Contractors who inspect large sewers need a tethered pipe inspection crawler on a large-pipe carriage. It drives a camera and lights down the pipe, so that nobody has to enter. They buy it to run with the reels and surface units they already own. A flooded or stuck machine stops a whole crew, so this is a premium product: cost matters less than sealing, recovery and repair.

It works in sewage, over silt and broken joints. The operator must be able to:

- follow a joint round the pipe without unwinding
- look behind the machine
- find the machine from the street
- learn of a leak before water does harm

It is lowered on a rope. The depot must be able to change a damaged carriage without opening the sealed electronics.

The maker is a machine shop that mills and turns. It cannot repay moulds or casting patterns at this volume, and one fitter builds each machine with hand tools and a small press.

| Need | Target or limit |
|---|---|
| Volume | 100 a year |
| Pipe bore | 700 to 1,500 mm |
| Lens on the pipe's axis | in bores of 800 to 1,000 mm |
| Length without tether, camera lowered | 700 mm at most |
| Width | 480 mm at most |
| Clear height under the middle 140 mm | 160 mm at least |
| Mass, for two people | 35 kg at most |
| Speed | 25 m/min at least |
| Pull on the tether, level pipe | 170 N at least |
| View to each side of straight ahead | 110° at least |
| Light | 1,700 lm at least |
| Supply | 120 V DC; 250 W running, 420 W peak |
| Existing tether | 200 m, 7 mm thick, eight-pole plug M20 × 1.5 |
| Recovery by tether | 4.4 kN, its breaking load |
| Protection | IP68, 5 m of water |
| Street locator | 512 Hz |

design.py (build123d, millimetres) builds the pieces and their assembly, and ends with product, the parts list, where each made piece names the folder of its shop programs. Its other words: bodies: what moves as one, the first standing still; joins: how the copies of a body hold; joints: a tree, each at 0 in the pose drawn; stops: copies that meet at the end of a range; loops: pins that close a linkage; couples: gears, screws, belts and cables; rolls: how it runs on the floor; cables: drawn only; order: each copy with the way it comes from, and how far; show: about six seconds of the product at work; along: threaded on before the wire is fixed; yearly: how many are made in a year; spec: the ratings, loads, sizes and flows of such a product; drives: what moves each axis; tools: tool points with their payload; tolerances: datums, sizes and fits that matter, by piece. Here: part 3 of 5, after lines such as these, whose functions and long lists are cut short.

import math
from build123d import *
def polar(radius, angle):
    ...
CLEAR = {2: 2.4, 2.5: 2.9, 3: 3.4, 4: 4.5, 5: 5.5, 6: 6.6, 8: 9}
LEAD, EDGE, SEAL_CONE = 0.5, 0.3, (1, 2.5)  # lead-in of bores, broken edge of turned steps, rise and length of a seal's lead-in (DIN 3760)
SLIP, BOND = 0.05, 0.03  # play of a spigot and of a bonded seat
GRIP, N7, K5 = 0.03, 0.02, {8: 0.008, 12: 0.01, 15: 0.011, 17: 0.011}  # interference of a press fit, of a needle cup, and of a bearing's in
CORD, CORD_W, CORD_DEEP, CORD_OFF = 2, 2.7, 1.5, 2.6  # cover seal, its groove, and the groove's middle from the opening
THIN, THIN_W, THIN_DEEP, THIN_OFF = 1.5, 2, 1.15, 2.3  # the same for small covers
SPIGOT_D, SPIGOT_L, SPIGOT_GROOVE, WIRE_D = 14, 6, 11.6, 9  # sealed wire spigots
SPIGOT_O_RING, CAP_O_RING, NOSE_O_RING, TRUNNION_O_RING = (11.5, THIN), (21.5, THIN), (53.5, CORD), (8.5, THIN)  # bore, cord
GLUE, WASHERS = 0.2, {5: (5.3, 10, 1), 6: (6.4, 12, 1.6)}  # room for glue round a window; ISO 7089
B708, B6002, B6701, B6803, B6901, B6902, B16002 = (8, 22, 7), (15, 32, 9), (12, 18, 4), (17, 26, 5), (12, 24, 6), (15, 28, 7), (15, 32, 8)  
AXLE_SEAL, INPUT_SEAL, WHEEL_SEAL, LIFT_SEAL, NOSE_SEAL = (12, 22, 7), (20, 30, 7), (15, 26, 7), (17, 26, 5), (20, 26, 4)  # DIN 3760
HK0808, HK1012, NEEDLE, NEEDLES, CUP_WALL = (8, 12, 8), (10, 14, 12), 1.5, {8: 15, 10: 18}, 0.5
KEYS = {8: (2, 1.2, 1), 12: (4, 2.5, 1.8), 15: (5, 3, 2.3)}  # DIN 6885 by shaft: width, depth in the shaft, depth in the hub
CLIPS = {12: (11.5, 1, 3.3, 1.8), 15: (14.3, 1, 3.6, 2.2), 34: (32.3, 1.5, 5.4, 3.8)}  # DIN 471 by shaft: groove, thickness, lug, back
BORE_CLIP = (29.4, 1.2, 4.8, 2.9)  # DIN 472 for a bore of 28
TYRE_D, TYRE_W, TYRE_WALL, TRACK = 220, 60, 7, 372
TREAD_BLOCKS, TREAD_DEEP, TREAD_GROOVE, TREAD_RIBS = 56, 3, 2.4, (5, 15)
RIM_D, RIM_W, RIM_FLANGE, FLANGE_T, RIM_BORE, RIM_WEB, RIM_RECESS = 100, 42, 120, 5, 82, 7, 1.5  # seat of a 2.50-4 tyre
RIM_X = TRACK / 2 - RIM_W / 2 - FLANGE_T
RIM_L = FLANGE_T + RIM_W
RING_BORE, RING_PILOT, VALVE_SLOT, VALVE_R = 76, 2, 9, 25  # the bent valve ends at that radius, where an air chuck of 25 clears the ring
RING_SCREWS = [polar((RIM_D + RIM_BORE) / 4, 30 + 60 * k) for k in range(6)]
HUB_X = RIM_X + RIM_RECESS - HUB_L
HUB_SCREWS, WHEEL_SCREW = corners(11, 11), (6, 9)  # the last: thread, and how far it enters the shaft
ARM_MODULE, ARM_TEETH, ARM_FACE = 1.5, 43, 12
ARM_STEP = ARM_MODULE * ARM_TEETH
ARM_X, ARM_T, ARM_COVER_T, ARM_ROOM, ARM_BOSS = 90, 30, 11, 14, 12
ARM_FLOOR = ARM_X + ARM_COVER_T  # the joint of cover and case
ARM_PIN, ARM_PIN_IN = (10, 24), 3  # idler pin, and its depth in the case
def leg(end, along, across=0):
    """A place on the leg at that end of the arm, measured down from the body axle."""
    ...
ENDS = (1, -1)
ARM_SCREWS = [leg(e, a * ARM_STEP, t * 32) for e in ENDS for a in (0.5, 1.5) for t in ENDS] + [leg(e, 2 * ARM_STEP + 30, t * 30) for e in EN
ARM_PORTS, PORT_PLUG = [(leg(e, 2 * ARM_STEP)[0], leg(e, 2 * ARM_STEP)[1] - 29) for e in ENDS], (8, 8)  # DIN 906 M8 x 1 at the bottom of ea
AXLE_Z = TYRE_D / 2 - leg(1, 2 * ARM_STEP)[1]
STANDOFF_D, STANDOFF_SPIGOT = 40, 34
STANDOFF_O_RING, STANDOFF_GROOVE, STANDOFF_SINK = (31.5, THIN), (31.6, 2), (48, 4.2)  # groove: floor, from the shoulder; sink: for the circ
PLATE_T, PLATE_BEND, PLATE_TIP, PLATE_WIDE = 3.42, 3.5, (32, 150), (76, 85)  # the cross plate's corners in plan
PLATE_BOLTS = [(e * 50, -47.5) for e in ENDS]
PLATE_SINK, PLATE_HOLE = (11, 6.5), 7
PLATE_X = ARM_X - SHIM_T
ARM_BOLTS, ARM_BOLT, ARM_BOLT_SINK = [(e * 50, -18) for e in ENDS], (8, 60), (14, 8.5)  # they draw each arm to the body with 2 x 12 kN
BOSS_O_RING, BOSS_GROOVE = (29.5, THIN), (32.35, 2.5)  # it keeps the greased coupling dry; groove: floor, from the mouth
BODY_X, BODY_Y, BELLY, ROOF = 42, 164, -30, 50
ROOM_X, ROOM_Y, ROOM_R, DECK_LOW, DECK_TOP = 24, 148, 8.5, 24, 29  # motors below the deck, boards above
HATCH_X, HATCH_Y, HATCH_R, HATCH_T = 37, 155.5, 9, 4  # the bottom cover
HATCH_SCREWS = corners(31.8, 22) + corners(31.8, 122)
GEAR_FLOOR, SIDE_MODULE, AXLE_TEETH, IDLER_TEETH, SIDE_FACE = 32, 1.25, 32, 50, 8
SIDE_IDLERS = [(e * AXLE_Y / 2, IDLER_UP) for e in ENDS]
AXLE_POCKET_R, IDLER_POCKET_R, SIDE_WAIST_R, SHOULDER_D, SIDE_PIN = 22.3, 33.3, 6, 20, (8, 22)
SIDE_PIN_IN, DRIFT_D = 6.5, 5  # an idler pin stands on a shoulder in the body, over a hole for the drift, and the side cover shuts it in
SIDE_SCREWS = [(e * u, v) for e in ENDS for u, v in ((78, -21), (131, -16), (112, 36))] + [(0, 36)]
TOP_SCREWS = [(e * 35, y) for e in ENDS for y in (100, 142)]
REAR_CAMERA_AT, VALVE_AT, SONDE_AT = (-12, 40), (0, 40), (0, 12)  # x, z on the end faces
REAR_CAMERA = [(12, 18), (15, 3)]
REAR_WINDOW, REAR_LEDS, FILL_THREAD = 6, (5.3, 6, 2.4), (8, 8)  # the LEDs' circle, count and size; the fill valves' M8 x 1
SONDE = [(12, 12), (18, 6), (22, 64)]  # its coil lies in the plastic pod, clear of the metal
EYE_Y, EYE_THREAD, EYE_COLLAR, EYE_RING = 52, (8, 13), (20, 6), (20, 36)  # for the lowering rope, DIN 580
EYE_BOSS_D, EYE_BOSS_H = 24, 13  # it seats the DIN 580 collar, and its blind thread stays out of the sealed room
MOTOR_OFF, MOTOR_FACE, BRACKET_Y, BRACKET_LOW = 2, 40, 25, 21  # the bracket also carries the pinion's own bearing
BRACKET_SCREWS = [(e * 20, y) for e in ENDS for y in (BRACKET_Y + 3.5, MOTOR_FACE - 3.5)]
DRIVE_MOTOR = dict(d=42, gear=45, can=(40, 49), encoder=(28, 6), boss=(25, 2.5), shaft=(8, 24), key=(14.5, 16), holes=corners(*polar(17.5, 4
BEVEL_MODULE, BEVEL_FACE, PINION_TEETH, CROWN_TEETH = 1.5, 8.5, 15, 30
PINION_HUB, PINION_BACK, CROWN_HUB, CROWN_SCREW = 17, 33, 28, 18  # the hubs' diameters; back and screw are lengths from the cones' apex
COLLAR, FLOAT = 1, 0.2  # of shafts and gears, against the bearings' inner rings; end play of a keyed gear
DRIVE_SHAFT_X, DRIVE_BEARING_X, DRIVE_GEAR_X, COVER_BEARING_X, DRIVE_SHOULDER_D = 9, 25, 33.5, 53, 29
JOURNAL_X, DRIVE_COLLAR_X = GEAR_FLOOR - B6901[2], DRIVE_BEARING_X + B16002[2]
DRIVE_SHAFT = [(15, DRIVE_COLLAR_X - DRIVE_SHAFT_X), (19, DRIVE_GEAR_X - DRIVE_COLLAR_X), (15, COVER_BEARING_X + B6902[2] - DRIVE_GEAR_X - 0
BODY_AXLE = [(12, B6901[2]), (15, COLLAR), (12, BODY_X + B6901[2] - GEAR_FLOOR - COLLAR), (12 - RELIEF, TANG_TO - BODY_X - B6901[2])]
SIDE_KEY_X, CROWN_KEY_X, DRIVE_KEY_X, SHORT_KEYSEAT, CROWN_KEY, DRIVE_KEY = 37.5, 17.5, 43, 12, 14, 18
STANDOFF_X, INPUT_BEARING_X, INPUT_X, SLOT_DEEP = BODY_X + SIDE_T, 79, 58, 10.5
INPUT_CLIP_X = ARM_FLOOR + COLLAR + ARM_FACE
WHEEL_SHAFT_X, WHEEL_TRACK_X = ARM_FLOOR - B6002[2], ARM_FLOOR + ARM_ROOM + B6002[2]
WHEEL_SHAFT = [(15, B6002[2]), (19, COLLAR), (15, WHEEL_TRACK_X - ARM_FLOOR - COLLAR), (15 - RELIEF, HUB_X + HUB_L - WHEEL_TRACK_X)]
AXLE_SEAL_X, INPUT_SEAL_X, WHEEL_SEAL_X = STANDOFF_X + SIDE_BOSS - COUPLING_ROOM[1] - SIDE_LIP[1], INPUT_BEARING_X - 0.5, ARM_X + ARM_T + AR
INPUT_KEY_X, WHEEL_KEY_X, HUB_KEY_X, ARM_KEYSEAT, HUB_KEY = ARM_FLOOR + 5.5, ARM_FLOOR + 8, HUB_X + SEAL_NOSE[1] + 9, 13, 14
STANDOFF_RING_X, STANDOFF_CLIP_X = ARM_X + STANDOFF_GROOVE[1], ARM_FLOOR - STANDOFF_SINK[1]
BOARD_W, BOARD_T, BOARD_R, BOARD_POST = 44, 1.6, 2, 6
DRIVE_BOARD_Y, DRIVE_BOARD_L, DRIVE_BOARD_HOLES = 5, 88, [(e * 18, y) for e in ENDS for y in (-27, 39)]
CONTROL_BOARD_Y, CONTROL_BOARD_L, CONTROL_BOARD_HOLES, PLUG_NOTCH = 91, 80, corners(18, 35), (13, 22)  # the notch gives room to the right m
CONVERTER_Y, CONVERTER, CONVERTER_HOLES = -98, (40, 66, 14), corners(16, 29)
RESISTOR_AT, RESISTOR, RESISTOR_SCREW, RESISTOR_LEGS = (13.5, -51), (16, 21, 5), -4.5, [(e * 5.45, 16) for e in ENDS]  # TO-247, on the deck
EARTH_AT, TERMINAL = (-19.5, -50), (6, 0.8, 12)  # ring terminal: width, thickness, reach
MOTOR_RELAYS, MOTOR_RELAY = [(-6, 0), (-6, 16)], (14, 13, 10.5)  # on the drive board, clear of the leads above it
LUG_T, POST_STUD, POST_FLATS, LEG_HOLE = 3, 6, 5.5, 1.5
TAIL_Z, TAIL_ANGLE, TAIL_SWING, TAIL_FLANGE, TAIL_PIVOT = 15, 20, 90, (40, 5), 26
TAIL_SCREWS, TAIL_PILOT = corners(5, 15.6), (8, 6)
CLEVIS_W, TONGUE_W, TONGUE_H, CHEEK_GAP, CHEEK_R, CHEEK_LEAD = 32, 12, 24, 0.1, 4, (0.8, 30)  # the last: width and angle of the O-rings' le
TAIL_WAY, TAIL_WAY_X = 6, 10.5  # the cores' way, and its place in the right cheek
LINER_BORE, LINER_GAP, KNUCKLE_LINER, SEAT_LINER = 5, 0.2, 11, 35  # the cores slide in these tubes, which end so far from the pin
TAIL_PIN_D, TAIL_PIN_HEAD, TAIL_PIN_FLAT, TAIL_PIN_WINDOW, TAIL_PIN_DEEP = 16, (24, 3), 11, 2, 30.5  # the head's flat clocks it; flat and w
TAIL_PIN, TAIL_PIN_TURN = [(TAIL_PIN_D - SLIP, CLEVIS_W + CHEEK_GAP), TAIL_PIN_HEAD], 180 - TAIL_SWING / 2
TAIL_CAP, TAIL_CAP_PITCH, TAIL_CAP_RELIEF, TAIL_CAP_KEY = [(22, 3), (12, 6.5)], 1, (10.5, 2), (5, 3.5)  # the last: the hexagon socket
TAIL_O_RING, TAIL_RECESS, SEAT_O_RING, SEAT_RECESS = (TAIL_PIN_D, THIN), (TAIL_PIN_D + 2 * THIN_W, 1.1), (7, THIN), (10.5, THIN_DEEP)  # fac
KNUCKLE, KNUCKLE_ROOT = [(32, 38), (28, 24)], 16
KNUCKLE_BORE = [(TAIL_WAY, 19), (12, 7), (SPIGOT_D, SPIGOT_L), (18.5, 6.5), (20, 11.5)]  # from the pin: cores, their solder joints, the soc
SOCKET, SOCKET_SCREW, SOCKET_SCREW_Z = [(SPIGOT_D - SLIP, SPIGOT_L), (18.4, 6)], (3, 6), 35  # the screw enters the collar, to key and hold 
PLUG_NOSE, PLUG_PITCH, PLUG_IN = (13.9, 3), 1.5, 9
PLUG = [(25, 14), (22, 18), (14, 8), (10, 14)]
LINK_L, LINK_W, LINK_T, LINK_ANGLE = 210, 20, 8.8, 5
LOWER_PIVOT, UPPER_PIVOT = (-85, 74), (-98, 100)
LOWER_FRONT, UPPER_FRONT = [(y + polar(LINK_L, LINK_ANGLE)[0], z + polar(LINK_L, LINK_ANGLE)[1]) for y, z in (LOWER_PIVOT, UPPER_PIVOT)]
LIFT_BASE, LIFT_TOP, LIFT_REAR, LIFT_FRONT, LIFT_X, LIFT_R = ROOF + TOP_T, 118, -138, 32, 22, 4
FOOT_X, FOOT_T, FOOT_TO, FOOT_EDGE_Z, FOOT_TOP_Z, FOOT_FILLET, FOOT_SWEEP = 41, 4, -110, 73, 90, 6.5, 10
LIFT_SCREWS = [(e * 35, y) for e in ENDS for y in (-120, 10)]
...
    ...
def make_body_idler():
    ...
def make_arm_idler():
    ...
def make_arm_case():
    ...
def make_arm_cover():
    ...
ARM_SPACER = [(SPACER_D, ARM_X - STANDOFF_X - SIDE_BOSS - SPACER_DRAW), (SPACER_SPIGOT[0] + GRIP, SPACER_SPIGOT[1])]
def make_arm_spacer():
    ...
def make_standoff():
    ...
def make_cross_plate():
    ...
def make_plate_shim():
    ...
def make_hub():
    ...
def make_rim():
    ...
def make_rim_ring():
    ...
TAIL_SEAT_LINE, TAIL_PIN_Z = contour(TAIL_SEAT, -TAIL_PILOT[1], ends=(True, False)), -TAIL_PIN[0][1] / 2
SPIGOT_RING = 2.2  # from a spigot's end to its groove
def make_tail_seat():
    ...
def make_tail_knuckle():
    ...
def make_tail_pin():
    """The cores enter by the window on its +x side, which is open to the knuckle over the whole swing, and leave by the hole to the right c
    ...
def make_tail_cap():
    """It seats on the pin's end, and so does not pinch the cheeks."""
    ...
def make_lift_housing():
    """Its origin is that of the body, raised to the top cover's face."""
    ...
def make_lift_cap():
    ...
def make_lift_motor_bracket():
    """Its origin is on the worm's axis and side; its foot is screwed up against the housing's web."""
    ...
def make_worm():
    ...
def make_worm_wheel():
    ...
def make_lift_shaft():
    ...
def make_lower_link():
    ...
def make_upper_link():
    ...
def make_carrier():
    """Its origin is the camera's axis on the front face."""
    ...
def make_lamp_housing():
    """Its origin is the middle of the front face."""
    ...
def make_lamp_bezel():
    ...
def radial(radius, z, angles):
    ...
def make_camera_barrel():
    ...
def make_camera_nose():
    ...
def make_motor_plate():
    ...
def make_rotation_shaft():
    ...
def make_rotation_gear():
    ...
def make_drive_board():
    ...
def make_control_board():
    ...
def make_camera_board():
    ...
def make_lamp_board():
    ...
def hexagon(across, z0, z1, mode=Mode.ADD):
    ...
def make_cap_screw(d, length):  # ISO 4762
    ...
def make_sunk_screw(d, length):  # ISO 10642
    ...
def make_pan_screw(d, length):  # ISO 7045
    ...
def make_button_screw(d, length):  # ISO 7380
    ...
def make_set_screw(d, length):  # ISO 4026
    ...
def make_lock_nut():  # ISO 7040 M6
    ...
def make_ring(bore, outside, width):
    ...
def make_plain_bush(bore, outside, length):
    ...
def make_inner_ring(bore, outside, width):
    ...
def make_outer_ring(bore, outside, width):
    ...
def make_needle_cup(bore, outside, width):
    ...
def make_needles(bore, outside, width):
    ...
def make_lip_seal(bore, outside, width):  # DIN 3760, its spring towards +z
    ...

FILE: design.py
def make_o_ring(bore, cord):
    with BuildPart() as ring:
        Torus((bore + cord) / 2, cord / 2)
    return ring.part


def make_cord(path, cord):
    with BuildPart() as ring:
        with BuildSketch(Plane(path @ 0, z_dir=path % 0)):
            Circle(cord / 2)
        sweep(path=path)
    return ring.part


def make_pin(d, length):
    with BuildPart() as pin:
        Turned([(d, length)], edge=0.08 * d)
    return pin.part


def make_key(shaft, length):  # DIN 6885 A
    with BuildPart() as key:
        with BuildSketch():
            SlotOverall(length, KEYS[shaft][0])
        extrude(amount=KEYS[shaft][0])
    return key.part


def make_square_key(shaft, keyseat):  # DIN 6885 B; it fills the straight part of its keyway
    with BuildPart() as key:
        Box(keyseat - KEYS[shaft][0], KEYS[shaft][0], KEYS[shaft][0], align=BASE)
    return key.part


def make_circlip(shaft):  # DIN 471
    groove, thick, lug, back = CLIPS[shaft]
    with BuildPart() as clip:
        with BuildSketch():
            with Locations((0, 0.2 * back)):
                Circle(groove / 2 + 0.8 * back)
            Rectangle(2.9 * lug, groove, align=(Align.CENTER, Align.MAX))
            Circle(groove / 2 + lug, mode=Mode.INTERSECT)
            Circle(groove / 2, mode=Mode.SUBTRACT)
            Rectangle(0.9 * lug, groove + lug, align=(Align.CENTER, Align.MAX), mode=Mode.SUBTRACT)
            with PolarLocations((groove + lug) / 2, 2, -90 - 340 * lug / math.pi / (groove + lug), 680 * lug / math.pi / (groove + lug), endpoint=True):
                Circle(0.22 * lug, mode=Mode.SUBTRACT)
        extrude(amount=thick)
    return clip.part


def make_spiral_clip(shaft):  # for a DIN 471 groove; it has no lugs
    groove, thick, *_ = CLIPS[shaft]
    return make_ring(groove, groove + 2 * SPIRAL_WALL, thick)


def make_bore_clip():  # DIN 472
    groove, thick, lug, back = BORE_CLIP
    with BuildPart() as clip:
        with BuildSketch():
            Circle(groove / 2)
            with Locations((0, -0.2 * back)):
                Circle(groove / 2 - 0.8 * back, mode=Mode.SUBTRACT)
            with Locations((0, lug / 2 - groove / 2)):
                Rectangle(2.8 * lug, lug)
                Rectangle(1.1 * lug, 2 * lug, mode=Mode.SUBTRACT)
            Circle(groove / 2, mode=Mode.INTERSECT)
            with Locations(*[(e * lug, 0.7 * lug - groove / 2) for e in ENDS]):
                Circle(1, mode=Mode.SUBTRACT)
        extrude(amount=thick)
    return clip.part


def make_bush():
    bore, outside, length, flange, thick = BUSH
    with BuildPart() as bush:
        Round([(outside / 2 - 0.46, thick - length), (outside / 2, thick - length + 0.8), (outside / 2, 0), (flange / 2, 0), (flange / 2, thick)])
        fillet(bush.edges().group_by(Axis.Z)[-1], 0.2 * thick)
        with Locations((0, 0, thick)):
            Drilled(bore, length, lead=0.3 * thick)
    return bush.part


def make_post(length):  # hexagon standoff M3, male and female
    with BuildPart() as post:
        Turned([(1.18 * POST_FLATS, length)], edge=0.08 * POST_FLATS)
        with BuildSketch():
            RegularPolygon(POST_FLATS / 2, 6, major_radius=False, rotation=30)
        extrude(amount=length, mode=Mode.INTERSECT)
        Round([(1.2, -POST_STUD), (1.5, 0.3 - POST_STUD), (1.5, -0.75), (1.175, -0.75), (1.175, 0)])
        with Locations((0, 0, length)):
            Drilled(3, min(POST_STUD, length - 1.5))
    return post.part


def make_gear_motor(d, gear, can, encoder, boss, shaft, holes, thread, **_):
    """The case; its origin is the middle of the gearbox's face."""
    with BuildPart() as case:
        Turned([encoder, can, (d, gear), boss], -gear - can[1] - encoder[1])
        with Locations((0, 0, boss[1])):
            Drilled(shaft[0] + 0.1, boss[1] + shaft[0] + 0.1)
        with Locations(*holes):
            Drilled(*thread)
    return case.part


def make_motor_shaft(shaft, flat=None, key=None, tang=None, **_):
    d, length = shaft
    with BuildPart() as output:
        Turned([(d, length + d)], -d, 0.2)
        if key:
            Keyseat(d, *key)
        elif tang:
            with Locations(*[(e * (tang[0] + d) / 2, 0, length - tang[1]) for e in ENDS]):
                Box(d, d, tang[1], align=BASE, mode=Mode.SUBTRACT)
        else:
            with Locations((flat[0], 0, length - flat[1])):
                Box(d, d, flat[1], align=BASE, mode=Mode.SUBTRACT)
    return output.part


def bevel_gear(count, mate, hub):
    """Straight teeth about z, one of them on +x, with the cones' apex at the origin; hub is the line behind them."""
    cone, angle = BEVEL_MODULE * math.hypot(count, mate) / 2, math.atan2(count, mate)
    virtual, toe = count / math.cos(angle), 1 - BEVEL_FACE / cone
    on_cone = lambda along, up: (along * math.sin(angle) + up * math.cos(angle), along * math.cos(angle) - up * math.sin(angle))
    root, *side = flank(BEVEL_MODULE, virtual)
    half = [polar(r, a) for r, a in [(root[0] - 0.3, side[0][1]), *side]]
    section = [(on_cone(cone, r - BEVEL_MODULE * virtual / 2), y) for r, y in half + [(r, -y) for r, y in half[::-1]]]
    tooth = Solid.make_loft([Wire.make_polygon([(k * r, k * y, k * z) for (r, z), y in section]) for k in (toe, 1)], ruled=True)
    low = -1.25 * BEVEL_MODULE
    back = on_cone(cone + 0.3, low - BEVEL_MODULE)
    with BuildPart() as gear:
        Round([on_cone(toe * cone - 0.3, toe * low), on_cone(cone + 0.3, low), back, (hub[0][0], back[1]), *hub])
        with PolarLocations(0, count):
            add(tooth)
    return gear.part


def make_bevel_pinion():
    journal = B6902[0] / 2
    with BuildPart() as pinion:
        add(bevel_gear(PINION_TEETH, CROWN_TEETH, [(PINION_HUB / 2, BRACKET_Y), (journal, BRACKET_Y), (journal, PINION_BACK)]))
        Hole((DRIVE_MOTOR["shaft"][0] + SLIP) / 2, PINION_BACK)
        Keyway(DRIVE_MOTOR["shaft"][0], 0, PINION_BACK)
    return pinion.part


def make_bevel_wheel():
    wall, back = ROOM_X - MOTOR_OFF - 0.5, DRIVE_BEARING_X - MOTOR_OFF
    (bore, _), (collar, _), _ = DRIVE_SHAFT
    with BuildPart() as wheel:
        add(bevel_gear(CROWN_TEETH, PINION_TEETH, [(CROWN_HUB / 2, wall), (collar / 2, wall), (collar / 2, back)]))
        Hole(bore / 2, back)
        Keyway(bore, 0, back)
        with Locations(*facing(RIGHT, (CROWN_HUB / 2, 0, CROWN_SCREW))):
            Drilled(4, CROWN_HUB / 2)
    return wheel.part


def tyre_section(inset, bead):
    """Crown, shoulders and side walls, so far inside the tyre's skin, down to the radius 'bead'."""
    r, w = TYRE_D / 2 - inset, TYRE_W / 2 - inset
    widest, flange = r - 0.75 * w, RIM_FLANGE / 2 + 0.3 + inset / 2
    half = [(r - 3, 0.6 * w), (r - 0.35 * w, 0.9 * w), (widest, w), ((widest + flange) / 2, w - 2.3), (flange, RIM_W / 2 - inset)]
    line = [(x, 0, -z) for x, z in half[::-1]] + [(r, 0, 0)] + [(x, 0, z) for x, z in half]
    arcs = [Edge.make_three_point_arc(*line[k:k + 3]) for k in range(0, 10, 2)]
    return Face(Wire(arcs + Wire.make_polygon([line[-1], (bead, 0, line[-1][2]), (bead, 0, line[0][2]), line[0]], close=False).edges()))


def make_tyre():  # 2.50-4
    r, rib, pitch = TYRE_D / 2, TREAD_RIBS[-1], 360 / TREAD_BLOCKS
    lug = [(r, rib), (r - TREAD_DEEP - 2, rib), (r - TREAD_DEEP - 6, rib + 7.5), (r - 22, TYRE_W / 2 + 1), (r, TYRE_W / 2 + 1)]
    crown = [(r + 1, -rib), (r + 1, rib), (r - TREAD_DEEP - 0.5, rib), (r - TREAD_DEEP - 0.5, -rib)]
    with BuildPart() as block:  # one pitch of the tread
        revolve(tyre_section(0, RIM_D / 2) - tyre_section(TYRE_WALL, RIM_D / 2), Axis.Z, pitch)
        for z in TREAD_RIBS:
            for e in ENDS:
                Groove(TYRE_D - 2 * TREAD_DEEP - 2 - z / 5, e * z - TREAD_GROOVE / 2, TREAD_GROOVE, TYRE_D + 2)
        for line, at, wide in ((lug, 0.1, 0.4), ([(x, -z) for x, z in lug], 0.1, 0.4), (crown, 0.7, 0.2)):
            revolve(Face(Wire.make_polygon([(*polar(x, at * pitch), z) for x, z in line])), Axis.Z, wide * pitch, mode=Mode.SUBTRACT)
    skin = block.faces().sort_by(SortBy.AREA)[:-2]
    return Solid(Shell([face.rotate(Axis.Z, k * pitch) for k in range(TREAD_BLOCKS) for face in skin])).clean()


def make_tube():
    with BuildPart() as tube:
        revolve(tyre_section(TYRE_WALL + 0.2, RIM_D / 2 + 0.2), Axis.Z)
        with Locations(*facing(RIGHT, (VALVE_R - 4, 0, 0))):
            Cylinder(4, RIM_D / 2 - VALVE_R + 6, align=BASE)
        with Locations((VALVE_R, 0, 0)):
            Cylinder(3.5, RIM_W / 2, align=BASE)
        revolve(tyre_section(TYRE_WALL + 1.4, RIM_D / 2 + 1.4), Axis.Z, mode=Mode.SUBTRACT)
    return tube.part


def make_turned(steps, start=0):
    with BuildPart() as part:
        Turned(steps, start)
    return part.part


def make_tether_plug():
    with BuildPart() as plug:
        Turned([PLUG_NOSE, (KNUCKLE_BORE[-1][0], PLUG_IN), *PLUG], -PLUG_IN - PLUG_NOSE[1], 0.8)
        with PolarLocations(PLUG[0][0] / 2 + 0.8, 12):
            Cylinder(1.6, PLUG[0][1], align=BASE, mode=Mode.SUBTRACT)  # grip
    return plug.part


def make_tether_socket():
    with BuildPart() as socket:
        Turned(SOCKET)
        Groove(SPIGOT_GROOVE, SPIGOT_RING, THIN_W, SPIGOT_D)
        with Locations(*facing(AFT, (0, -KNUCKLE[1][0] / 2, SOCKET_SCREW_Z - SOCKET_Z))):
            Drilled(SOCKET_SCREW[0] + 0.1, SOCKET_SCREW[1])
    return socket.part


def make_eye_bolt():  # DIN 580
    bore, outside = EYE_RING
    with BuildPart() as eye:
        Turned([EYE_THREAD, EYE_COLLAR], -EYE_THREAD[1], LEAD)
        with Locations(*facing(RIGHT, (0, 0, outside / 2 + LEAD))):
            Torus((outside + bore) / 4, (outside - bore) / 4)
    return eye.part


def make_tolerance_ring(bore, outside, width):
    wave = (outside - bore) / 2
    with BuildPart() as ring:
        Cylinder((outside + GRIP) / 2, width)
        Cylinder((bore - GRIP) / 2, width, mode=Mode.SUBTRACT)
        with PolarLocations(bore / 2, round(bore / wave)):
            Cylinder(0.6 * wave, width, mode=Mode.SUBTRACT)  # between its waves
    return ring.part


def make_brake_resistor():
    width, length, high = RESISTOR
    with BuildPart() as resistor:
        Box(width, length, high, align=BASE)
        with Locations((0, RESISTOR_SCREW, high)):
            Drilled(CLEAR[3], high)
        for x, y in RESISTOR_LEGS:  # bent up into the drive board
            with Locations((x, y + 0.3, high / 2)):
                Box(1.1, y, 0.6, align=(Align.CENTER, Align.MAX, Align.MIN))
                Box(1.1, 0.6, BOARD_POST, align=(Align.CENTER, Align.MAX, Align.MIN))
    return resistor.part


def make_motor_relay():
    with BuildPart() as relay:
        Box(*MOTOR_RELAY, align=BASE)
        chamfer(relay.edges().group_by(Axis.Z)[-1], 0.5)
    return relay.part


def make_ring_terminal():
    width, thick, reach = TERMINAL
    with BuildPart() as terminal:
        Cylinder(width / 2, thick, align=BASE)
        with Locations((0, -reach)):
            Box(width / 2, reach, thick, align=(Align.CENTER, Align.MIN, Align.MIN))
            Box(width / 2, width, width / 2, align=(Align.CENTER, Align.MIN, Align.MIN))  # the crimp
        Hole(1.6, thick)
    return terminal.part


def make_index_switch():
    with BuildPart() as switch:
        Round(contour([INDEX_SWITCH], ends=(False, True)))
        hexagon(6, -4, 0)
    return switch.part


def make_small_plug():
    with BuildPart() as plug:
        Box(*SMALL_PLUG, align=BASE)
        chamfer(plug.edges().filter_by(Axis.X).group_by(Axis.Z)[-1], 1)  # keyed
    return plug.part


def make_rear_camera():
    with BuildPart() as camera:
        Turned(REAR_CAMERA, -REAR_CAMERA[0][1])
        with Locations((0, 0, REAR_CAMERA[1][1])):
            Drilled(REAR_WINDOW, 1.2, lead=LEAD)
            with PolarLocations(*REAR_LEDS[:2]):
                Drilled(REAR_LEDS[2], LEAD)
    return camera.part


def make_valve():
    with BuildPart() as valve:
        Turned([FILL_THREAD, (9, 16)], -FILL_THREAD[1], LEAD)
        hexagon(11, 0, 4)
    return valve.part


def make_elbow(high):
    """Bulkhead connector with its right-angle plug, whose lead leaves along +x."""
    with BuildPart() as elbow:
        Turned([(SOCKET_THREAD, SOCKET_IN), (13, high + 5.2)], -SOCKET_IN, LEAD)
        with Locations(*facing(RIGHT, (0, 0, high))):
            Turned([(9, SOCKET_REACH - 5), (7, 5)])
    return elbow.part


def make_pivot_screw():
    top = stations(PIVOT_SCREW, -PIVOT_IN)[-1][2]
    with BuildPart() as screw:
        Turned(PIVOT_SCREW, -PIVOT_IN, 0.2)
        hexagon(4, top - 3.3, top, Mode.SUBTRACT)
    return screw.part


def make_cable_clip():
    """Its origin is under the screw; the lead runs along x."""
    loop = HEAD_LEAD / 2 + CLIP_T
    with BuildPart() as clip:
        with BuildSketch(Plane.YZ):
            with Locations(((3.5 - CLIP_REACH) / 2, CLIP_T)):
                Rectangle(CLIP_REACH + 3.5, 2 * CLIP_T)
            with Locations((-CLIP_REACH, loop)):
                Circle(loop)
                Circle(HEAD_LEAD / 2, mode=Mode.SUBTRACT)
        extrude(amount=4, both=True)
        Hole(CLEAR[3] / 2, 2 * CLIP_T)
    return clip.part


def make_converter():
    with BuildPart() as brick:
        with BuildSketch():
            RectangleRounded(*CONVERTER[:2], 2)
        extrude(amount=CONVERTER[2])
        with Locations(*[(x, y, LUG_T) for x, y in CONVERTER_HOLES]):
            Box(9, 9, CONVERTER[2], align=BASE, mode=Mode.SUBTRACT)
            Drilled(CLEAR[3], LUG_T)
    return brick.part


def make_sonde():
    with BuildPart() as sonde:
        Turned(SONDE, -SONDE[0][1], 1)
        hexagon(19, 0, SONDE[1][1])
    return sonde.part


def make_slip_ring():
    can, length, flange, thick, _ = SLIP_RING
    with BuildPart() as stator:
        Turned([(can, length), (flange, thick)], -length - thick)
        Drilled(ROTOR_SLEEVE[0] + 0.1, length / 2)
        with Locations(*SLIP_RING_SCREWS):
            Drilled(CLEAR[2], thick)
    return stator.part


def make_slip_ring_rotor():
    return make_turned([(ROTOR_SLEEVE[0], SLIP_RING[4] + SLIP_RING[1] / 2 - 0.1)], 0.1 - SLIP_RING[1] / 2)


def make_rotor_sleeve():
    bore, outside, length = ROTOR_SLEEVE
    return make_plain_bush(bore - SLEEVE_GRIP, outside + SLEEVE_GRIP, length)


def make_camera_module():
    """Its origin is the middle of the front, which lies on the bezel: no light passes from the LEDs' wells to the lens."""
    with BuildPart() as module:
        extrude(Face(head_outline(-0.1)), HEAD_POCKET[1], dir=DOWN)
        with Locations((0, 0, -MODULE_BODY[2])):
            Box(*MODULE_BODY, align=BASE)
            Box(SMALL_PLUG[0] / 2, SMALL_PLUG[1], 2 * SMALL_PLUG[2])  # socket
        Drilled(HEAD_APERTURE, 4)
        with Locations((0, 0, -4)):
            Turned([(12, 3.5)])  # lens
        with Locations(*HEAD_LEDS):
            Drilled(LED_APERTURE, 1.5)
            with Locations((0, 0, -1.5)):
                Box(2.8, 2.8, 1, align=BASE)
    return module.part


def make_heat_pad():
    with BuildPart() as pad:
        extrude(Face(lamp_outline(-0.3)), HEAT_PAD_T, dir=UP)
        with Locations(*LAMP_BOARD_HOLES):
            Hole(CLEAR[2] / 2, HEAT_PAD_T)
        with Locations((0, LAMP_WIRE_Z)):
            Hole(LAMP_WIRE / 2, HEAT_PAD_T)
    return pad.part


def make_lens():
    with BuildPart() as lens:
        Round([(4, 0), (LAMP_GLASS[0] / 2 - 0.5, LENS_H - 1.5), (LAMP_GLASS[0] / 2 - 0.5, LENS_H)])
        with Locations(*facing(DOWN, (0, 0, 0))):
            Drilled(6, 3.5)
    return lens.part


# ---- Where the pieces sit; of a pair the right one comes first

CHASSIS, FLIP = Pos(0, 0, AXLE_Z), Rot(180, 0, 0)
HALVES = [CHASSIS, CHASSIS * Rot(0, 0, 180)]
SIDES = [CHASSIS * plane.location for plane in SIDE_PLANES]


def at(places, *zs, points=((0, 0),), turn=Location()):
    """On each of the places, at each of the points, at each height."""
    return [place * Pos(x, y, z) * turn for place in places for x, y in points for z in zs]


def on_body(way, *points):
    return [CHASSIS * place for place in facing(way, *points)]


def keyed(places, shaft, *zs):
    return at(places, *zs, points=[(shaft / 2 - KEYS[shaft][1], 0)], turn=Rot(0, 90, 0))


def screwed(places, radius, z):
    return at(places, z, points=[(radius, 0)], turn=Rot(0, 90, 0))


def train(turn, centres, meshes):
    """The places of the gears that one at the first centre drives, each turned into mesh."""
    places = []
    for (x0, y0), (x1, y1), (count, other) in zip(centres, centres[1:], meshes):
        turn = meshed(turn, count, math.degrees(math.atan2(y1 - y0, x1 - x0)), other) % (360 / other)
        places.append(Pos(x1, y1) * Rot(0, 0, turn))
    return places


TRAINS = [train(-90, [(0, 0), idler, *[leg(e, k * ARM_STEP) for k in range(3)]], [(AXLE_TEETH, IDLER_TEETH), (IDLER_TEETH, AXLE_TEETH), *2 * [(ARM_TEETH, ARM_TEETH)]])
          for e, idler in zip(ENDS, SIDE_IDLERS)]
IDLERS, AXLES, ARM_IDLERS, WHEELS = ([side * gears[k] for side in SIDES for gears in TRAINS] for k in range(4))
DRIVE_SHAFTS = at(SIDES, 0, turn=Rot(0, 0, -90))
DRIVE_MOTORS, BRACKETS, BEVEL_PINIONS = ([half * facing(way, (x, y, 0))[0] for half in HALVES]
                                         for way, x, y in ((AFT, MOTOR_OFF, MOTOR_FACE), (AHEAD, 0, BRACKET_Y), (AHEAD, MOTOR_OFF, 0)))
RIM_RINGS = at(WHEELS, RIM_X + RIM_L)
DECK_BOARDS = [CHASSIS * Pos(0, y, DECK_TOP + BOARD_POST) for y in (DRIVE_BOARD_Y, CONTROL_BOARD_Y)]
BOARD_SCREWS = at(DECK_BOARDS[:1], 0, points=DRIVE_BOARD_HOLES) + at(DECK_BOARDS[1:], 0, points=CONTROL_BOARD_HOLES)
CONVERTER_AT, BRAKE_RESISTOR, EARTH = at([CHASSIS], DECK_TOP, points=((0, CONVERTER_Y), RESISTOR_AT, EARTH_AT))
TAIL = on_body(AFT, (0, -BODY_Y, TAIL_Z))[0]
TAIL_HINGE = TAIL * Pos(0, 0, TAIL_PIVOT) * Rot(-TAIL_ANGLE, 0, 0)
TAIL_PIN_AT = TAIL * Pos(0, 0, TAIL_PIVOT) * Rot(0, 90, 0) * Rot(0, 0, TAIL_PIN_TURN)
PLUG_Z, SOCKET_Z = stations(KNUCKLE, -TONGUE_H / 2)[-1][2], stations(KNUCKLE_BORE)[2][1]

LIFT_SHAFT_AT, UPPER_HINGE = at(SIDES[:1], 0, points=(LOWER_PIVOT, UPPER_PIVOT), turn=Rot(0, 0, LINK_ANGLE))
LIFT_ENDS = [LIFT_SHAFT_AT, LIFT_SHAFT_AT * FLIP]
PIVOTS = [CHASSIS * facing(way, (e * LIFT_X, y, z))[0] for way, e in ((RIGHT, 1), (LEFT, -1)) for y, z in (UPPER_PIVOT, UPPER_FRONT, LOWER_FRONT)]
WORM_AT = CHASSIS * Plane((0, WORM_Y, WORM_Z), DOWN, AHEAD).location
LIFT_CAP_AT, LIFT_BRACKET_AT = on_body(AHEAD, (0, LIFT_REAR, WORM_Z))[0], CHASSIS * FRONT_PLANE.location * Pos(0, WORM_Z, LIFT_MOTOR_FACE - LIFT_BRACKET_T)
LIFT_MOTOR_AT = WORM_AT * Pos(0, 0, LIFT_MOTOR_FACE - WORM_Y) * FLIP
ELBOWS = [CHASSIS * Pos(*COVER_SOCKET, LIFT_BASE), CHASSIS * Plane((LIFT_X, *CARRIER_SOCKET), AFT, RIGHT).location]
CABLE_CLIPS = at([UPPER_HINGE], LINK_X + LINK_T, points=[(x, 0) for x in CLIP_HOLES])
CARRIER = CHASSIS * Pos(0, CARRIER_FRONT, CAMERA_Z)
LAMP = CHASSIS * Pos(0, LAMP_FRONT, CAMERA_Z + CARRIER_TOP + LAMP_H / 2)
CAMERA, LAMP_FACE = (place * FRONT_PLANE.location for place in (CARRIER, LAMP))
LEDS = [(k * LED_PITCH, 0) for k in (-1, 0, 1)]
CAMERA_BOARD_Z = MOTOR_PLATE_Z - LONG_POST - BOARD_T
CAMERA_BOARD = CAMERA * Pos(0, 0, CAMERA_BOARD_Z + BOARD_T) * Rot(0, 180, 0)
FORK = CHASSIS * Pos(0, FORK_Y, CAMERA_Z)
FORK_SIDES = [FORK * Plane.YZ.location * turn for turn in (Location(), FLIP)]
HEAD, SWIVEL_PLUG = FORK * Pos(0, SWIVEL_Y, 0), FORK_SIDES[1] * Pos(FORK_IDLER, 6, FORK_FLOOR)
HEAD_FRONT = HEAD * FRONT_PLANE.offset(HEAD_FACE).location
TRUNNIONS = at(FORK_SIDES, 0, points=[(SWIVEL_Y, 0)])
ROTATION_PINION = CAMERA * train(0, [(0, 0), ROTATION_MOTOR], [(ROTATION_TEETH, SMALL_PINION)])[0] * Pos(0, 0, MOTOR_PLATE_Z)
SWIVEL_IDLER_AT, SWIVEL_PINION = (FORK_SIDES[0] * place * Pos(0, 0, FORK_FLOOR - MOTOR_PLATE_T)
                                  for place in train(0, [(y, 0) for y in (SWIVEL_Y, FORK_IDLER, FORK_MOTOR)], [(SWIVEL_TEETH, SWIVEL_TEETH), (SWIVEL_TEETH, SMALL_PINION)]))
CAMERA_MOTORS = [CAMERA * Pos(*ROTATION_MOTOR, MOTOR_PLATE_Z), FORK_SIDES[0] * Pos(FORK_MOTOR, 0, FORK_FLOOR - MOTOR_PLATE_T) * Rot(0, 0, 90)]
PINION_Z = CAMERA_MOTOR["shaft"][1] - SMALL_FACE

BEARINGS = {  # size, places
    "Pinion": (B6902, at(BEVEL_PINIONS, BRACKET_Y)),
    "Drive": (B16002, at(DRIVE_SHAFTS, DRIVE_BEARING_X)),  # C0 2.85 kN against 2.4 kN at the peak torque
    "Cover": (B6902, at(DRIVE_SHAFTS, COVER_BEARING_X)),
    "Axle": (B6901, at(AXLES, JOURNAL_X, BODY_X)),
    "Input": (B6902, at(AXLES, INPUT_BEARING_X, ARM_FLOOR - B6902[2])),
    "Wheel": (B6002, at(WHEELS, WHEEL_SHAFT_X, ARM_FLOOR + ARM_ROOM)),
    "Worm": (B708, at([WORM_AT], -WORM_DRAW, B708[2] - WORM_DRAW)),
    "Lift": (B6803, at(LIFT_ENDS, LIFT_BEARING_X)),
    "Rotation": (B6902, at([CAMERA], NOSE_BEARING_Z, NOSE_BEARING_Z + B6902[2])),
    "Swivel": (B6701, at(TRUNNIONS, FORK_FLOOR - B6701[2]))}


def each(piece, places):
    return [place * piece for place in places]


def outer_rings(kind):
    return each(make_outer_ring(*BEARINGS[kind][0]), BEARINGS[kind][1])


def inner_rings(kind):
    return each(make_inner_ring(*BEARINGS[kind][0]), BEARINGS[kind][1])


if __name__ == "__main__":
    gear_x, arm_gear_x, cord_z, thin_z = GEAR_FLOOR + COLLAR, ARM_FLOOR + COLLAR, CORD_DEEP / 2, THIN_DEEP / 2
    spigot_z = SPIGOT_RING + THIN_W / 2 - SPIGOT_L
    assembly = Compound(children=[
        CHASSIS * make_body(),  # Body-1
        *each(make_side_cover(), at(SIDES, BODY_X)),  # Side cover
        *each(make_cord(side_outline(CORD_OFF), CORD), at(SIDES, BODY_X + cord_z)),  # Side seal cord
        *each(make_sunk_screw(4, 16), at(SIDES, STANDOFF_X, points=SIDE_SCREWS)),  # Side cover screw
        CHASSIS * Pos(0, 0, ROOF) * make_top_cover(),  # Top cover-1
        CHASSIS * Pos(0, 0, BELLY) * make_bottom_cover(),  # Bottom cover-1
        *each(make_cord(room_outline(CORD_OFF), CORD), at([CHASSIS], ROOF + cord_z, BELLY + HATCH_T - cord_z)),  # Body seal cord
        *each(make_sunk_screw(4, 16), at([CHASSIS], LIFT_BASE, points=TOP_SCREWS)),  # Top cover screw
        *each(make_sunk_screw(3, 10), at([CHASSIS], BELLY, points=HATCH_SCREWS, turn=FLIP)),  # Bottom cover screw
        *each(make_gear_motor(**DRIVE_MOTOR), DRIVE_MOTORS),  # Drive motor
        *each(make_motor_shaft(**DRIVE_MOTOR), DRIVE_MOTORS),  # Drive motor shaft
        *each(make_motor_bracket(), BRACKETS),  # Motor bracket
        *each(make_button_screw(4, 20), at(DRIVE_MOTORS, MOTOR_FACE - BRACKET_Y, points=DRIVE_MOTOR["holes"])),  # Drive motor screw
        *each(make_cap_screw(4, 50), at(HALVES, -BRACKET_LOW, points=BRACKET_SCREWS, turn=FLIP)),  # Motor bracket screw
        *each(make_bevel_pinion(), BEVEL_PINIONS),  # Bevel pinion
        *each(make_key(8, DRIVE_MOTOR["key"][1]), keyed(DRIVE_MOTORS, 8, DRIVE_MOTOR["key"][0])),  # Motor key
        *outer_rings("Pinion"),  # Pinion bearing outer ring
        *inner_rings("Pinion"),  # Pinion bearing inner ring
        *each(make_bevel_wheel(), at(DRIVE_SHAFTS, MOTOR_OFF)),  # Bevel wheel
        *each(make_key(15, CROWN_KEY), keyed(DRIVE_SHAFTS, 15, CROWN_KEY_X)),  # Bevel wheel key
        *each(make_set_screw(4, 4), screwed(DRIVE_SHAFTS, 7.5 + KEYS[15][0] - KEYS[15][1] + 4, MOTOR_OFF + CROWN_SCREW)),  # Bevel wheel set screw
        *each(make_drive_shaft(), at(DRIVE_SHAFTS, DRIVE_SHAFT_X)),  # Drive shaft
        *each(make_drive_gear(), at(DRIVE_SHAFTS, DRIVE_GEAR_X)),  # Drive gear
        *each(make_key(15, DRIVE_KEY), keyed(DRIVE_SHAFTS, 15, DRIVE_KEY_X)),  # Drive gear key
        *outer_rings("Drive"),  # Drive bearing outer ring
        *inner_rings("Drive"),  # Drive bearing inner ring
        *outer_rings("Cover"),  # Cover bearing outer ring
        *inner_rings("Cover"),  # Cover bearing inner ring
        *each(make_body_axle(), at(AXLES, JOURNAL_X)),  # Body axle
        *each(make_axle_gear(), at(AXLES, gear_x)),  # Axle gear
        *each(make_square_key(12, SHORT_KEYSEAT), keyed(AXLES, 12, SIDE_KEY_X)),  # Axle key
        *outer_rings("Axle"),  # Axle bearing outer ring
        *inner_rings("Axle"),  # Axle bearing inner ring
        *each(make_lip_seal(BODY_AXLE[-1][0], *AXLE_SEAL[1:]), at(AXLES, AXLE_SEAL_X, turn=FLIP)),  # Axle seal
        *each(make_body_idler(), at(IDLERS, gear_x)),  # Body idler
        *each(make_needle_cup(*HK0808), at(IDLERS, gear_x)),  # Body idler bearing cup
        *each(make_needles(*HK0808), at(IDLERS, gear_x)),  # Body idler bearing needles
        *each(make_pin(*SIDE_PIN), at(IDLERS, GEAR_FLOOR - SIDE_PIN_IN)),  # Body idler pin

        *each(make_arm_cover(), at(SIDES, ARM_X)),  # Arm cover
        *each(make_arm_case(), at(SIDES, ARM_FLOOR)),  # Arm case
        *each(make_cord(leg_outline(THIN_OFF), THIN), [side * Pos(0, 0, ARM_FLOOR + thin_z) * Rot(0, turn, 0) for side in SIDES for turn in (0, 180)]),  # Arm seal cord
        *each(make_sunk_screw(4, 20), at(SIDES, ARM_X, points=ARM_SCREWS, turn=FLIP)),  # Arm screw
        *each(make_standoff(), at(AXLES, STANDOFF_X)),  # Standoff
        *each(make_o_ring(*STANDOFF_O_RING), at(AXLES, STANDOFF_RING_X + THIN_W / 2)),  # Standoff O-ring
        *each(make_o_ring(*BOSS_O_RING), at(AXLES, STANDOFF_X + BOSS_GROOVE[1] + THIN_W / 2)),  # Boss O-ring
        *each(make_circlip(STANDOFF_SPIGOT), at(AXLES, STANDOFF_CLIP_X)),  # Standoff circlip
        *each(make_input_shaft(), at(AXLES, INPUT_X)),  # Input shaft
        *outer_rings("Input"),  # Input bearing outer ring
        *inner_rings("Input"),  # Input bearing inner ring
        *each(make_lip_seal(*INPUT_SEAL), at(AXLES, INPUT_SEAL_X, turn=FLIP)),  # Input seal
        *each(make_arm_gear(), at(AXLES, INPUT_CLIP_X, turn=FLIP) + at(WHEELS, arm_gear_x)),  # Arm gear
        *each(make_square_key(15, ARM_KEYSEAT), keyed(AXLES, 15, INPUT_KEY_X) + keyed(WHEELS, 15, WHEEL_KEY_X)),  # Arm gear key
        *each(make_circlip(15), at(AXLES, INPUT_CLIP_X)),  # Input circlip
        *each(make_arm_idler(), at(ARM_IDLERS, arm_gear_x)),  # Arm idler
        *each(make_needle_cup(*HK1012), at(ARM_IDLERS, arm_gear_x)),  # Arm idler bearing cup
        *each(make_needles(*HK1012), at(ARM_IDLERS, arm_gear_x)),  # Arm idler bearing needles
        *each(make_pin(*ARM_PIN), at(ARM_IDLERS, ARM_FLOOR + ARM_ROOM + ARM_PIN_IN - ARM_PIN[1])),  # Arm idler pin
        *each(make_wheel_shaft(), at(WHEELS, WHEEL_SHAFT_X)),  # Wheel shaft
        *outer_rings("Wheel"),  # Wheel bearing outer ring
        *inner_rings("Wheel"),  # Wheel bearing inner ring
        *each(make_lip_seal(WHEEL_SHAFT[-1][0], *WHEEL_SEAL[1:]), at(WHEELS, WHEEL_SEAL_X, WHEEL_SEAL_X + WHEEL_SEAL[2])),  # Wheel seal
        *each(make_set_screw(*PORT_PLUG), at(SIDES, ARM_X, points=ARM_PORTS, turn=FLIP)),  # Arm plug
        *each(make_arm_spacer(), at(SIDES, ARM_X - ARM_SPACER[0][1], points=ARM_BOLTS)),  # Arm spacer
        *each(make_cap_screw(*ARM_BOLT), at(SIDES, ARM_X + ARM_T - ARM_BOLT_SINK[1], points=ARM_BOLTS)),  # Arm bolt
        CHASSIS * Pos(0, 0, BELLY) * make_cross_plate(),  # Cross plate-1
        *each(make_plate_shim(), at(SIDES, PLATE_X)),  # Plate shim
        *each(make_cap_screw(6, 40), at(SIDES, ARM_X + ARM_T - PLATE_SINK[1], points=PLATE_BOLTS)),  # Cross plate bolt
        *each(make_lock_nut(), at(SIDES, PLATE_X - PLATE_T, points=PLATE_BOLTS, turn=FLIP)),  # Cross plate nut

        *each(make_hub(), at(WHEELS, HUB_X)),  # Hub
        *each(make_key(15, HUB_KEY), keyed(WHEELS, 15, HUB_KEY_X)),  # Hub key
        *each(make_rim(), at(WHEELS, RIM_X)),  # Rim
        *each(make_cap_screw(5, 16), at(WHEELS, RIM_X + RIM_WEB, points=HUB_SCREWS)),  # Hub screw
        *each(make_ring(*WASHERS[6]), at(WHEELS, RIM_X + RIM_WEB)),  # Wheel washer
        *each(make_cap_screw(6, 16), at(WHEELS, RIM_X + RIM_WEB + WASHERS[6][2])),  # Wheel screw
        *each(make_tyre(), at(WHEELS, TRACK / 2)),  # Tyre
        *each(make_tube(), at(WHEELS, TRACK / 2)),  # Inner tube
        *each(make_rim_ring(), RIM_RINGS),  # Rim ring
        *each(make_sunk_screw(4, 12), at(RIM_RINGS, FLANGE_T, points=RING_SCREWS)),  # Rim ring screw

        CONVERTER_AT * make_converter(),  # Converter-1
        *each(make_pan_screw(3, 8), at([CONVERTER_AT], LUG_T, points=CONVERTER_HOLES)),  # Converter screw
        DECK_BOARDS[0] * make_drive_board(),  # Drive board-1
        DECK_BOARDS[1] * make_control_board(),  # Control board-1
        *each(make_post(BOARD_POST), at(BOARD_SCREWS, -BOARD_POST)),  # Board post
        *each(make_pan_screw(3, 5), at(BOARD_SCREWS, BOARD_T)),  # Board screw
        *each(make_motor_relay(), at(DECK_BOARDS[:1], BOARD_T, points=MOTOR_RELAYS)),  # Motor relay
        BRAKE_RESISTOR * make_brake_resistor(),  # Brake resistor-1
        BRAKE_RESISTOR * Pos(0, RESISTOR_SCREW, RESISTOR[2]) * make_pan_screw(3, 10),  # Resistor screw-1
        EARTH * make_ring_terminal(),  # Earth terminal-1
        EARTH * Pos(0, 0, TERMINAL[1]) * make_pan_screw(3, 6),  # Earth screw-1
        on_body(AHEAD, (SONDE_AT[0], BODY_Y, SONDE_AT[1]))[0] * make_sonde(),  # Sonde-1
        CHASSIS * Pos(0, EYE_Y, LIFT_BASE + EYE_BOSS_H) * make_eye_bolt(),  # Lowering eye-1
        on_body(AFT, (REAR_CAMERA_AT[0], -BODY_Y, REAR_CAMERA_AT[1]))[0] * make_rear_camera(),  # Rear camera-1
        on_body(AHEAD, (VALVE_AT[0], BODY_Y, VALVE_AT[1]))[0] * make_valve(),  # Fill valve-1

        TAIL * make_tail_seat(),  # Tail seat-1
        TAIL * Pos(TAIL_WAY_X, 0, thin_z) * make_o_ring(*SEAT_O_RING),  # Seat O-ring-1
        *each(make_o_ring(*SPIGOT_O_RING), at([TAIL_HINGE], SOCKET_Z + SPIGOT_L + spigot_z) + at([CAMERA], spigot_z, FORK_Y - CARRIER_FRONT - spigot_z)),  # Spigot O-ring
        *each(make_cap_screw(4, 12), at([TAIL], TAIL_FLANGE[1], points=TAIL_SCREWS)),  # Tail screw
        TAIL_HINGE * make_tail_knuckle(),  # Tail knuckle-1
        TAIL_HINGE * Pos(0, 0, TAIL_PIN_D / 2 + LINER_GAP) * make_ring(LINER_BORE, TAIL_WAY, KNUCKLE_LINER),  # Knuckle liner-1
        TAIL * Pos(TAIL_WAY_X, 0, TAIL_PIVOT - TAIL_PIN_D / 2 - LINER_GAP) * FLIP * make_ring(LINER_BORE, TAIL_WAY, SEAT_LINER),  # Seat liner-1
        TAIL_PIN_AT * make_tail_pin(),  # Tail pin-1
        TAIL_PIN_AT * Pos(0, 0, TAIL_PIN_Z - TAIL_CAP[0][1]) * make_tail_cap(),  # Tail cap-1
        *each(make_o_ring(*TAIL_O_RING), at([TAIL_PIN_AT], *[e * (width + gap - TAIL_RECESS[1]) / 2 for width, gap in ((TONGUE_W, CHEEK_GAP), (CLEVIS_W, CHEEK_GAP / 2)) for e in ENDS])),  # Tail O-ring
        TAIL_HINGE * Pos(0, 0, SOCKET_Z) * make_tether_socket(),  # Tether socket-1
        TAIL_HINGE * facing(AFT, (0, -KNUCKLE[1][0] / 2, SOCKET_SCREW_Z))[0] * make_set_screw(*SOCKET_SCREW),  # Socket set screw-1
        TAIL_HINGE * Pos(0, 0, PLUG_Z) * make_tether_plug(),  # Tether plug-1

        CHASSIS * Pos(0, 0, LIFT_BASE) * make_lift_housing(),  # Lift housing-1
        CHASSIS * Pos(0, 0, LIFT_BASE + cord_z) * make_cord(lift_outline(CORD_OFF), CORD),  # Lift seal cord-1
        *each(make_cap_screw(4, 20), at([CHASSIS], LIFT_BASE + FOOT_T, points=LIFT_SCREWS)),  # Lift housing screw
        LIFT_CAP_AT * make_lift_cap(),  # Lift cap-1
        LIFT_CAP_AT * Pos(0, 0, CAP_MOUTH / 2 - 0.1) * make_o_ring(*CAP_O_RING),  # Cap O-ring-1
        *each(make_cap_screw(3, 6), at(on_body(AFT, (0, LIFT_REAR, WORM_Z)), 0, points=[polar(CAP_LOCK_R, angle) for angle in CAP_LOCK_ANGLES])),  # Cap lock screw
        LIFT_MOTOR_AT * make_gear_motor(**LIFT_MOTOR),  # Lift motor-1
        LIFT_MOTOR_AT * make_motor_shaft(**LIFT_MOTOR),  # Lift motor shaft-1
        LIFT_BRACKET_AT * make_lift_motor_bracket(),  # Lift motor bracket-1
        *each(make_pan_screw(3, 10), at([LIFT_MOTOR_AT], LIFT_BRACKET_T, points=LIFT_MOTOR["holes"])),  # Lift motor screw
        *each(make_cap_screw(4, 12), at([CHASSIS], WEB_LOW - LIFT_BRACKET_T, points=LIFT_BRACKET_SCREWS, turn=FLIP)),  # Lift bracket screw
        WORM_AT * make_worm(),  # Worm-1
        WORM_AT * Pos(0, 0, WEB_FROM - WORM_Y) * make_plain_bush(*WORM_BUSH),  # Worm bush-1
        *outer_rings("Worm"),  # Worm bearing outer ring
        *inner_rings("Worm"),  # Worm bearing inner ring
        WORM_AT * Pos(0, 0, -WORM_DRAW) * FLIP * make_ring(*WASHERS[5]),  # Worm washer-1
        WORM_AT * Pos(0, 0, -WORM_DRAW - WASHERS[5][2]) * FLIP * make_cap_screw(5, 8),  # Worm screw-1
        LIFT_SHAFT_AT * make_worm_wheel(),  # Worm wheel-1
        LIFT_SHAFT_AT * make_lift_shaft(),  # Lift shaft-1
        LIFT_SHAFT_AT * Pos(0, 0, 0.2) * make_tolerance_ring(*TOLERANCE_RING),  # Tolerance ring-1
        *outer_rings("Lift"),  # Lift bearing outer ring
        *inner_rings("Lift"),  # Lift bearing inner ring
        *each(make_lip_seal(*LIFT_SEAL), at(LIFT_ENDS, LIFT_X - 0.5, turn=FLIP)),  # Lift seal
        *each(make_lower_link(), at(LIFT_ENDS, LINK_X)),  # Lower link
        *each(make_square_key(12, SHORT_KEYSEAT), keyed(LIFT_ENDS, 12, LINK_X + LINK_T / 2)),  # Link key
        *each(make_circlip(12), at(LIFT_ENDS, LINK_X + LINK_T)),  # Link circlip
        *each(make_upper_link(), at([UPPER_HINGE, UPPER_HINGE * FLIP], LINK_X)),  # Upper link
        *each(make_pivot_screw(), PIVOTS),  # Pivot screw
        *each(make_bush(), at(PIVOTS, LINK_X - LIFT_X, turn=FLIP)),  # Pivot bush
        ELBOWS[0] * make_elbow(SOCKET_HIGH[0]),  # Body connector-1
        ELBOWS[1] * make_elbow(SOCKET_HIGH[1]),  # Carrier connector-1
        *each(make_cable_clip(), CABLE_CLIPS),  # Cable clip
        *each(make_pan_screw(3, 8), at(CABLE_CLIPS, 2 * CLIP_T)),  # Cable clip screw

        CARRIER * make_carrier(),  # Carrier-1
        CARRIER * Pos(0, -CARRIER_L / 2, CARRIER_LOW) * make_turned([REST, REST_STUD], -REST[1]),  # Lift rest-1
        CAMERA * Pos(0, 0, -CARRIER_L) * FLIP * make_valve(),  # Fill valve-2
        LAMP * make_lamp_housing(),  # Lamp housing-1
        *each(make_cap_screw(5, 30), at([LAMP], LAMP_H / 2 - LAMP_SINK[1], points=[(e * LAMP_SCREW_X, LAMP_SCREW_Y - LAMP_FRONT) for e in ENDS])),  # Lamp screw
        LAMP * Pos(0, LAMP_SCREW_Y - LAMP_FRONT, thin_z - LAMP_H / 2) * make_o_ring(LAMP_RING, THIN),  # Lamp O-ring-1
        LAMP_FACE * Pos(0, 0, -LAMP_POCKET[1]) * make_heat_pad(),  # Lamp thermal pad-1
        LAMP_FACE * Pos(0, 0, HEAT_PAD_T - LAMP_POCKET[1]) * make_lamp_board(),  # Lamp board-1
        *each(make_pan_screw(2, 6), at([LAMP_FACE], -LENS_H, points=LAMP_BOARD_HOLES)),  # Lamp board screw
        *each(make_lens(), at([LAMP_FACE], -LENS_H, points=LEDS)),  # Lamp lens
        LAMP_FACE * make_lamp_bezel(),  # Lamp bezel-1
        *each(make_turned([LAMP_GLASS]), at([LAMP_FACE], GLUE, points=LEDS)),  # Lamp glass
        LAMP_FACE * Pos(0, 0, -thin_z) * make_cord(lamp_outline(THIN_OFF), THIN),  # Lamp seal cord-1
        *each(make_sunk_screw(3, 10), at([LAMP_FACE], BEZEL_T, points=BEZEL_SCREWS)),  # Lamp bezel screw

        CAMERA * make_camera_barrel(),  # Camera barrel-1
        *each(make_cap_screw(4, 45), at([CAMERA], BARREL_SINK[1] - CARRIER_L, points=BARREL_SCREWS, turn=FLIP)),  # Barrel screw
        CAMERA * make_camera_nose(),  # Camera nose-1
        CAMERA * Pos(0, 0, NOSE_GROOVE_Z + CORD_W / 2) * make_o_ring(*NOSE_O_RING),  # Nose O-ring-1
        *each(make_sunk_screw(3, 8), [CAMERA * place for place in radial(BARREL_D / 2, NOSE_SCREW_Z, NOSE_SCREW_ANGLES)]),  # Nose screw
        *outer_rings("Rotation"),  # Rotation bearing outer ring
        *inner_rings("Rotation"),  # Rotation bearing inner ring
        CAMERA * Pos(0, 0, NOSE_BEARING_Z - BORE_CLIP[1]) * make_bore_clip(),  # Nose circlip-1
        CAMERA * Pos(0, 0, NOSE_TO - NOSE_BORE[-1][1]) * FLIP * make_lip_seal(*NOSE_SEAL),  # Nose seal-1
        CAMERA * Pos(0, 0, ROTATION_Z) * make_rotation_shaft(),  # Rotation shaft-1
        CAMERA * Pos(0, 0, ROTATION_CLIP_Z) * make_spiral_clip(15),  # Rotation circlip-1
        CAMERA * Pos(0, 0, ROTATION_Z) * make_rotation_gear(),  # Rotation gear-1
        *each(make_set_screw(3, 4), screwed([CAMERA], ROTATION_FLAT[0] + 4, ROTATION_Z + ROTATION_SCREW)),  # Rotation set screw
        CAMERA * facing(RIGHT, (-ROTATION_GEAR[1][0] / 2, 0, ROTATION_Z + ROTATION_SCREW))[0] * make_pin(*INDEX_MAGNET),  # Index magnet-1
        CAMERA * Pos(*INDEX_AT, MOTOR_PLATE_Z) * make_index_switch(),  # Index sensor-1

        *each(make_post(SHORT_POST), at([CAMERA], NOSE_FROM, points=POSTS, turn=FLIP)),  # Short post
        CAMERA * Pos(0, 0, MOTOR_PLATE_Z) * make_motor_plate(),  # Motor plate-1
        CAMERA * Pos(*DESICCANT_AT, MOTOR_PLATE_Z) * FLIP * make_turned([DESICCANT]),  # Desiccant-1
        *each(make_post(LONG_POST), at([CAMERA], MOTOR_PLATE_Z, points=POSTS, turn=FLIP)),  # Long post
        CAMERA_BOARD * make_camera_board(),  # Camera board-1
        *each(make_pan_screw(3, 6), at([CAMERA], CAMERA_BOARD_Z, points=POSTS, turn=FLIP)),  # Camera board screw
        CAMERA * Pos(0, 0, MOTOR_PLATE_Z) * make_slip_ring(),  # Slip ring-1
        CAMERA * Pos(0, 0, MOTOR_PLATE_Z) * make_slip_ring_rotor(),  # Slip ring rotor-1
        CAMERA * Pos(0, 0, MOTOR_PLATE_Z + SLIP_RING[4] - ROTOR_SLEEVE[2]) * make_rotor_sleeve(),  # Rotor sleeve-1
        *each(make_pan_screw(2, 5), at([CAMERA], MOTOR_PLATE_Z - SLIP_RING[3], points=SLIP_RING_SCREWS, turn=FLIP)),  # Slip ring screw
        *each(make_gear_motor(**CAMERA_MOTOR), CAMERA_MOTORS),  # Camera motor
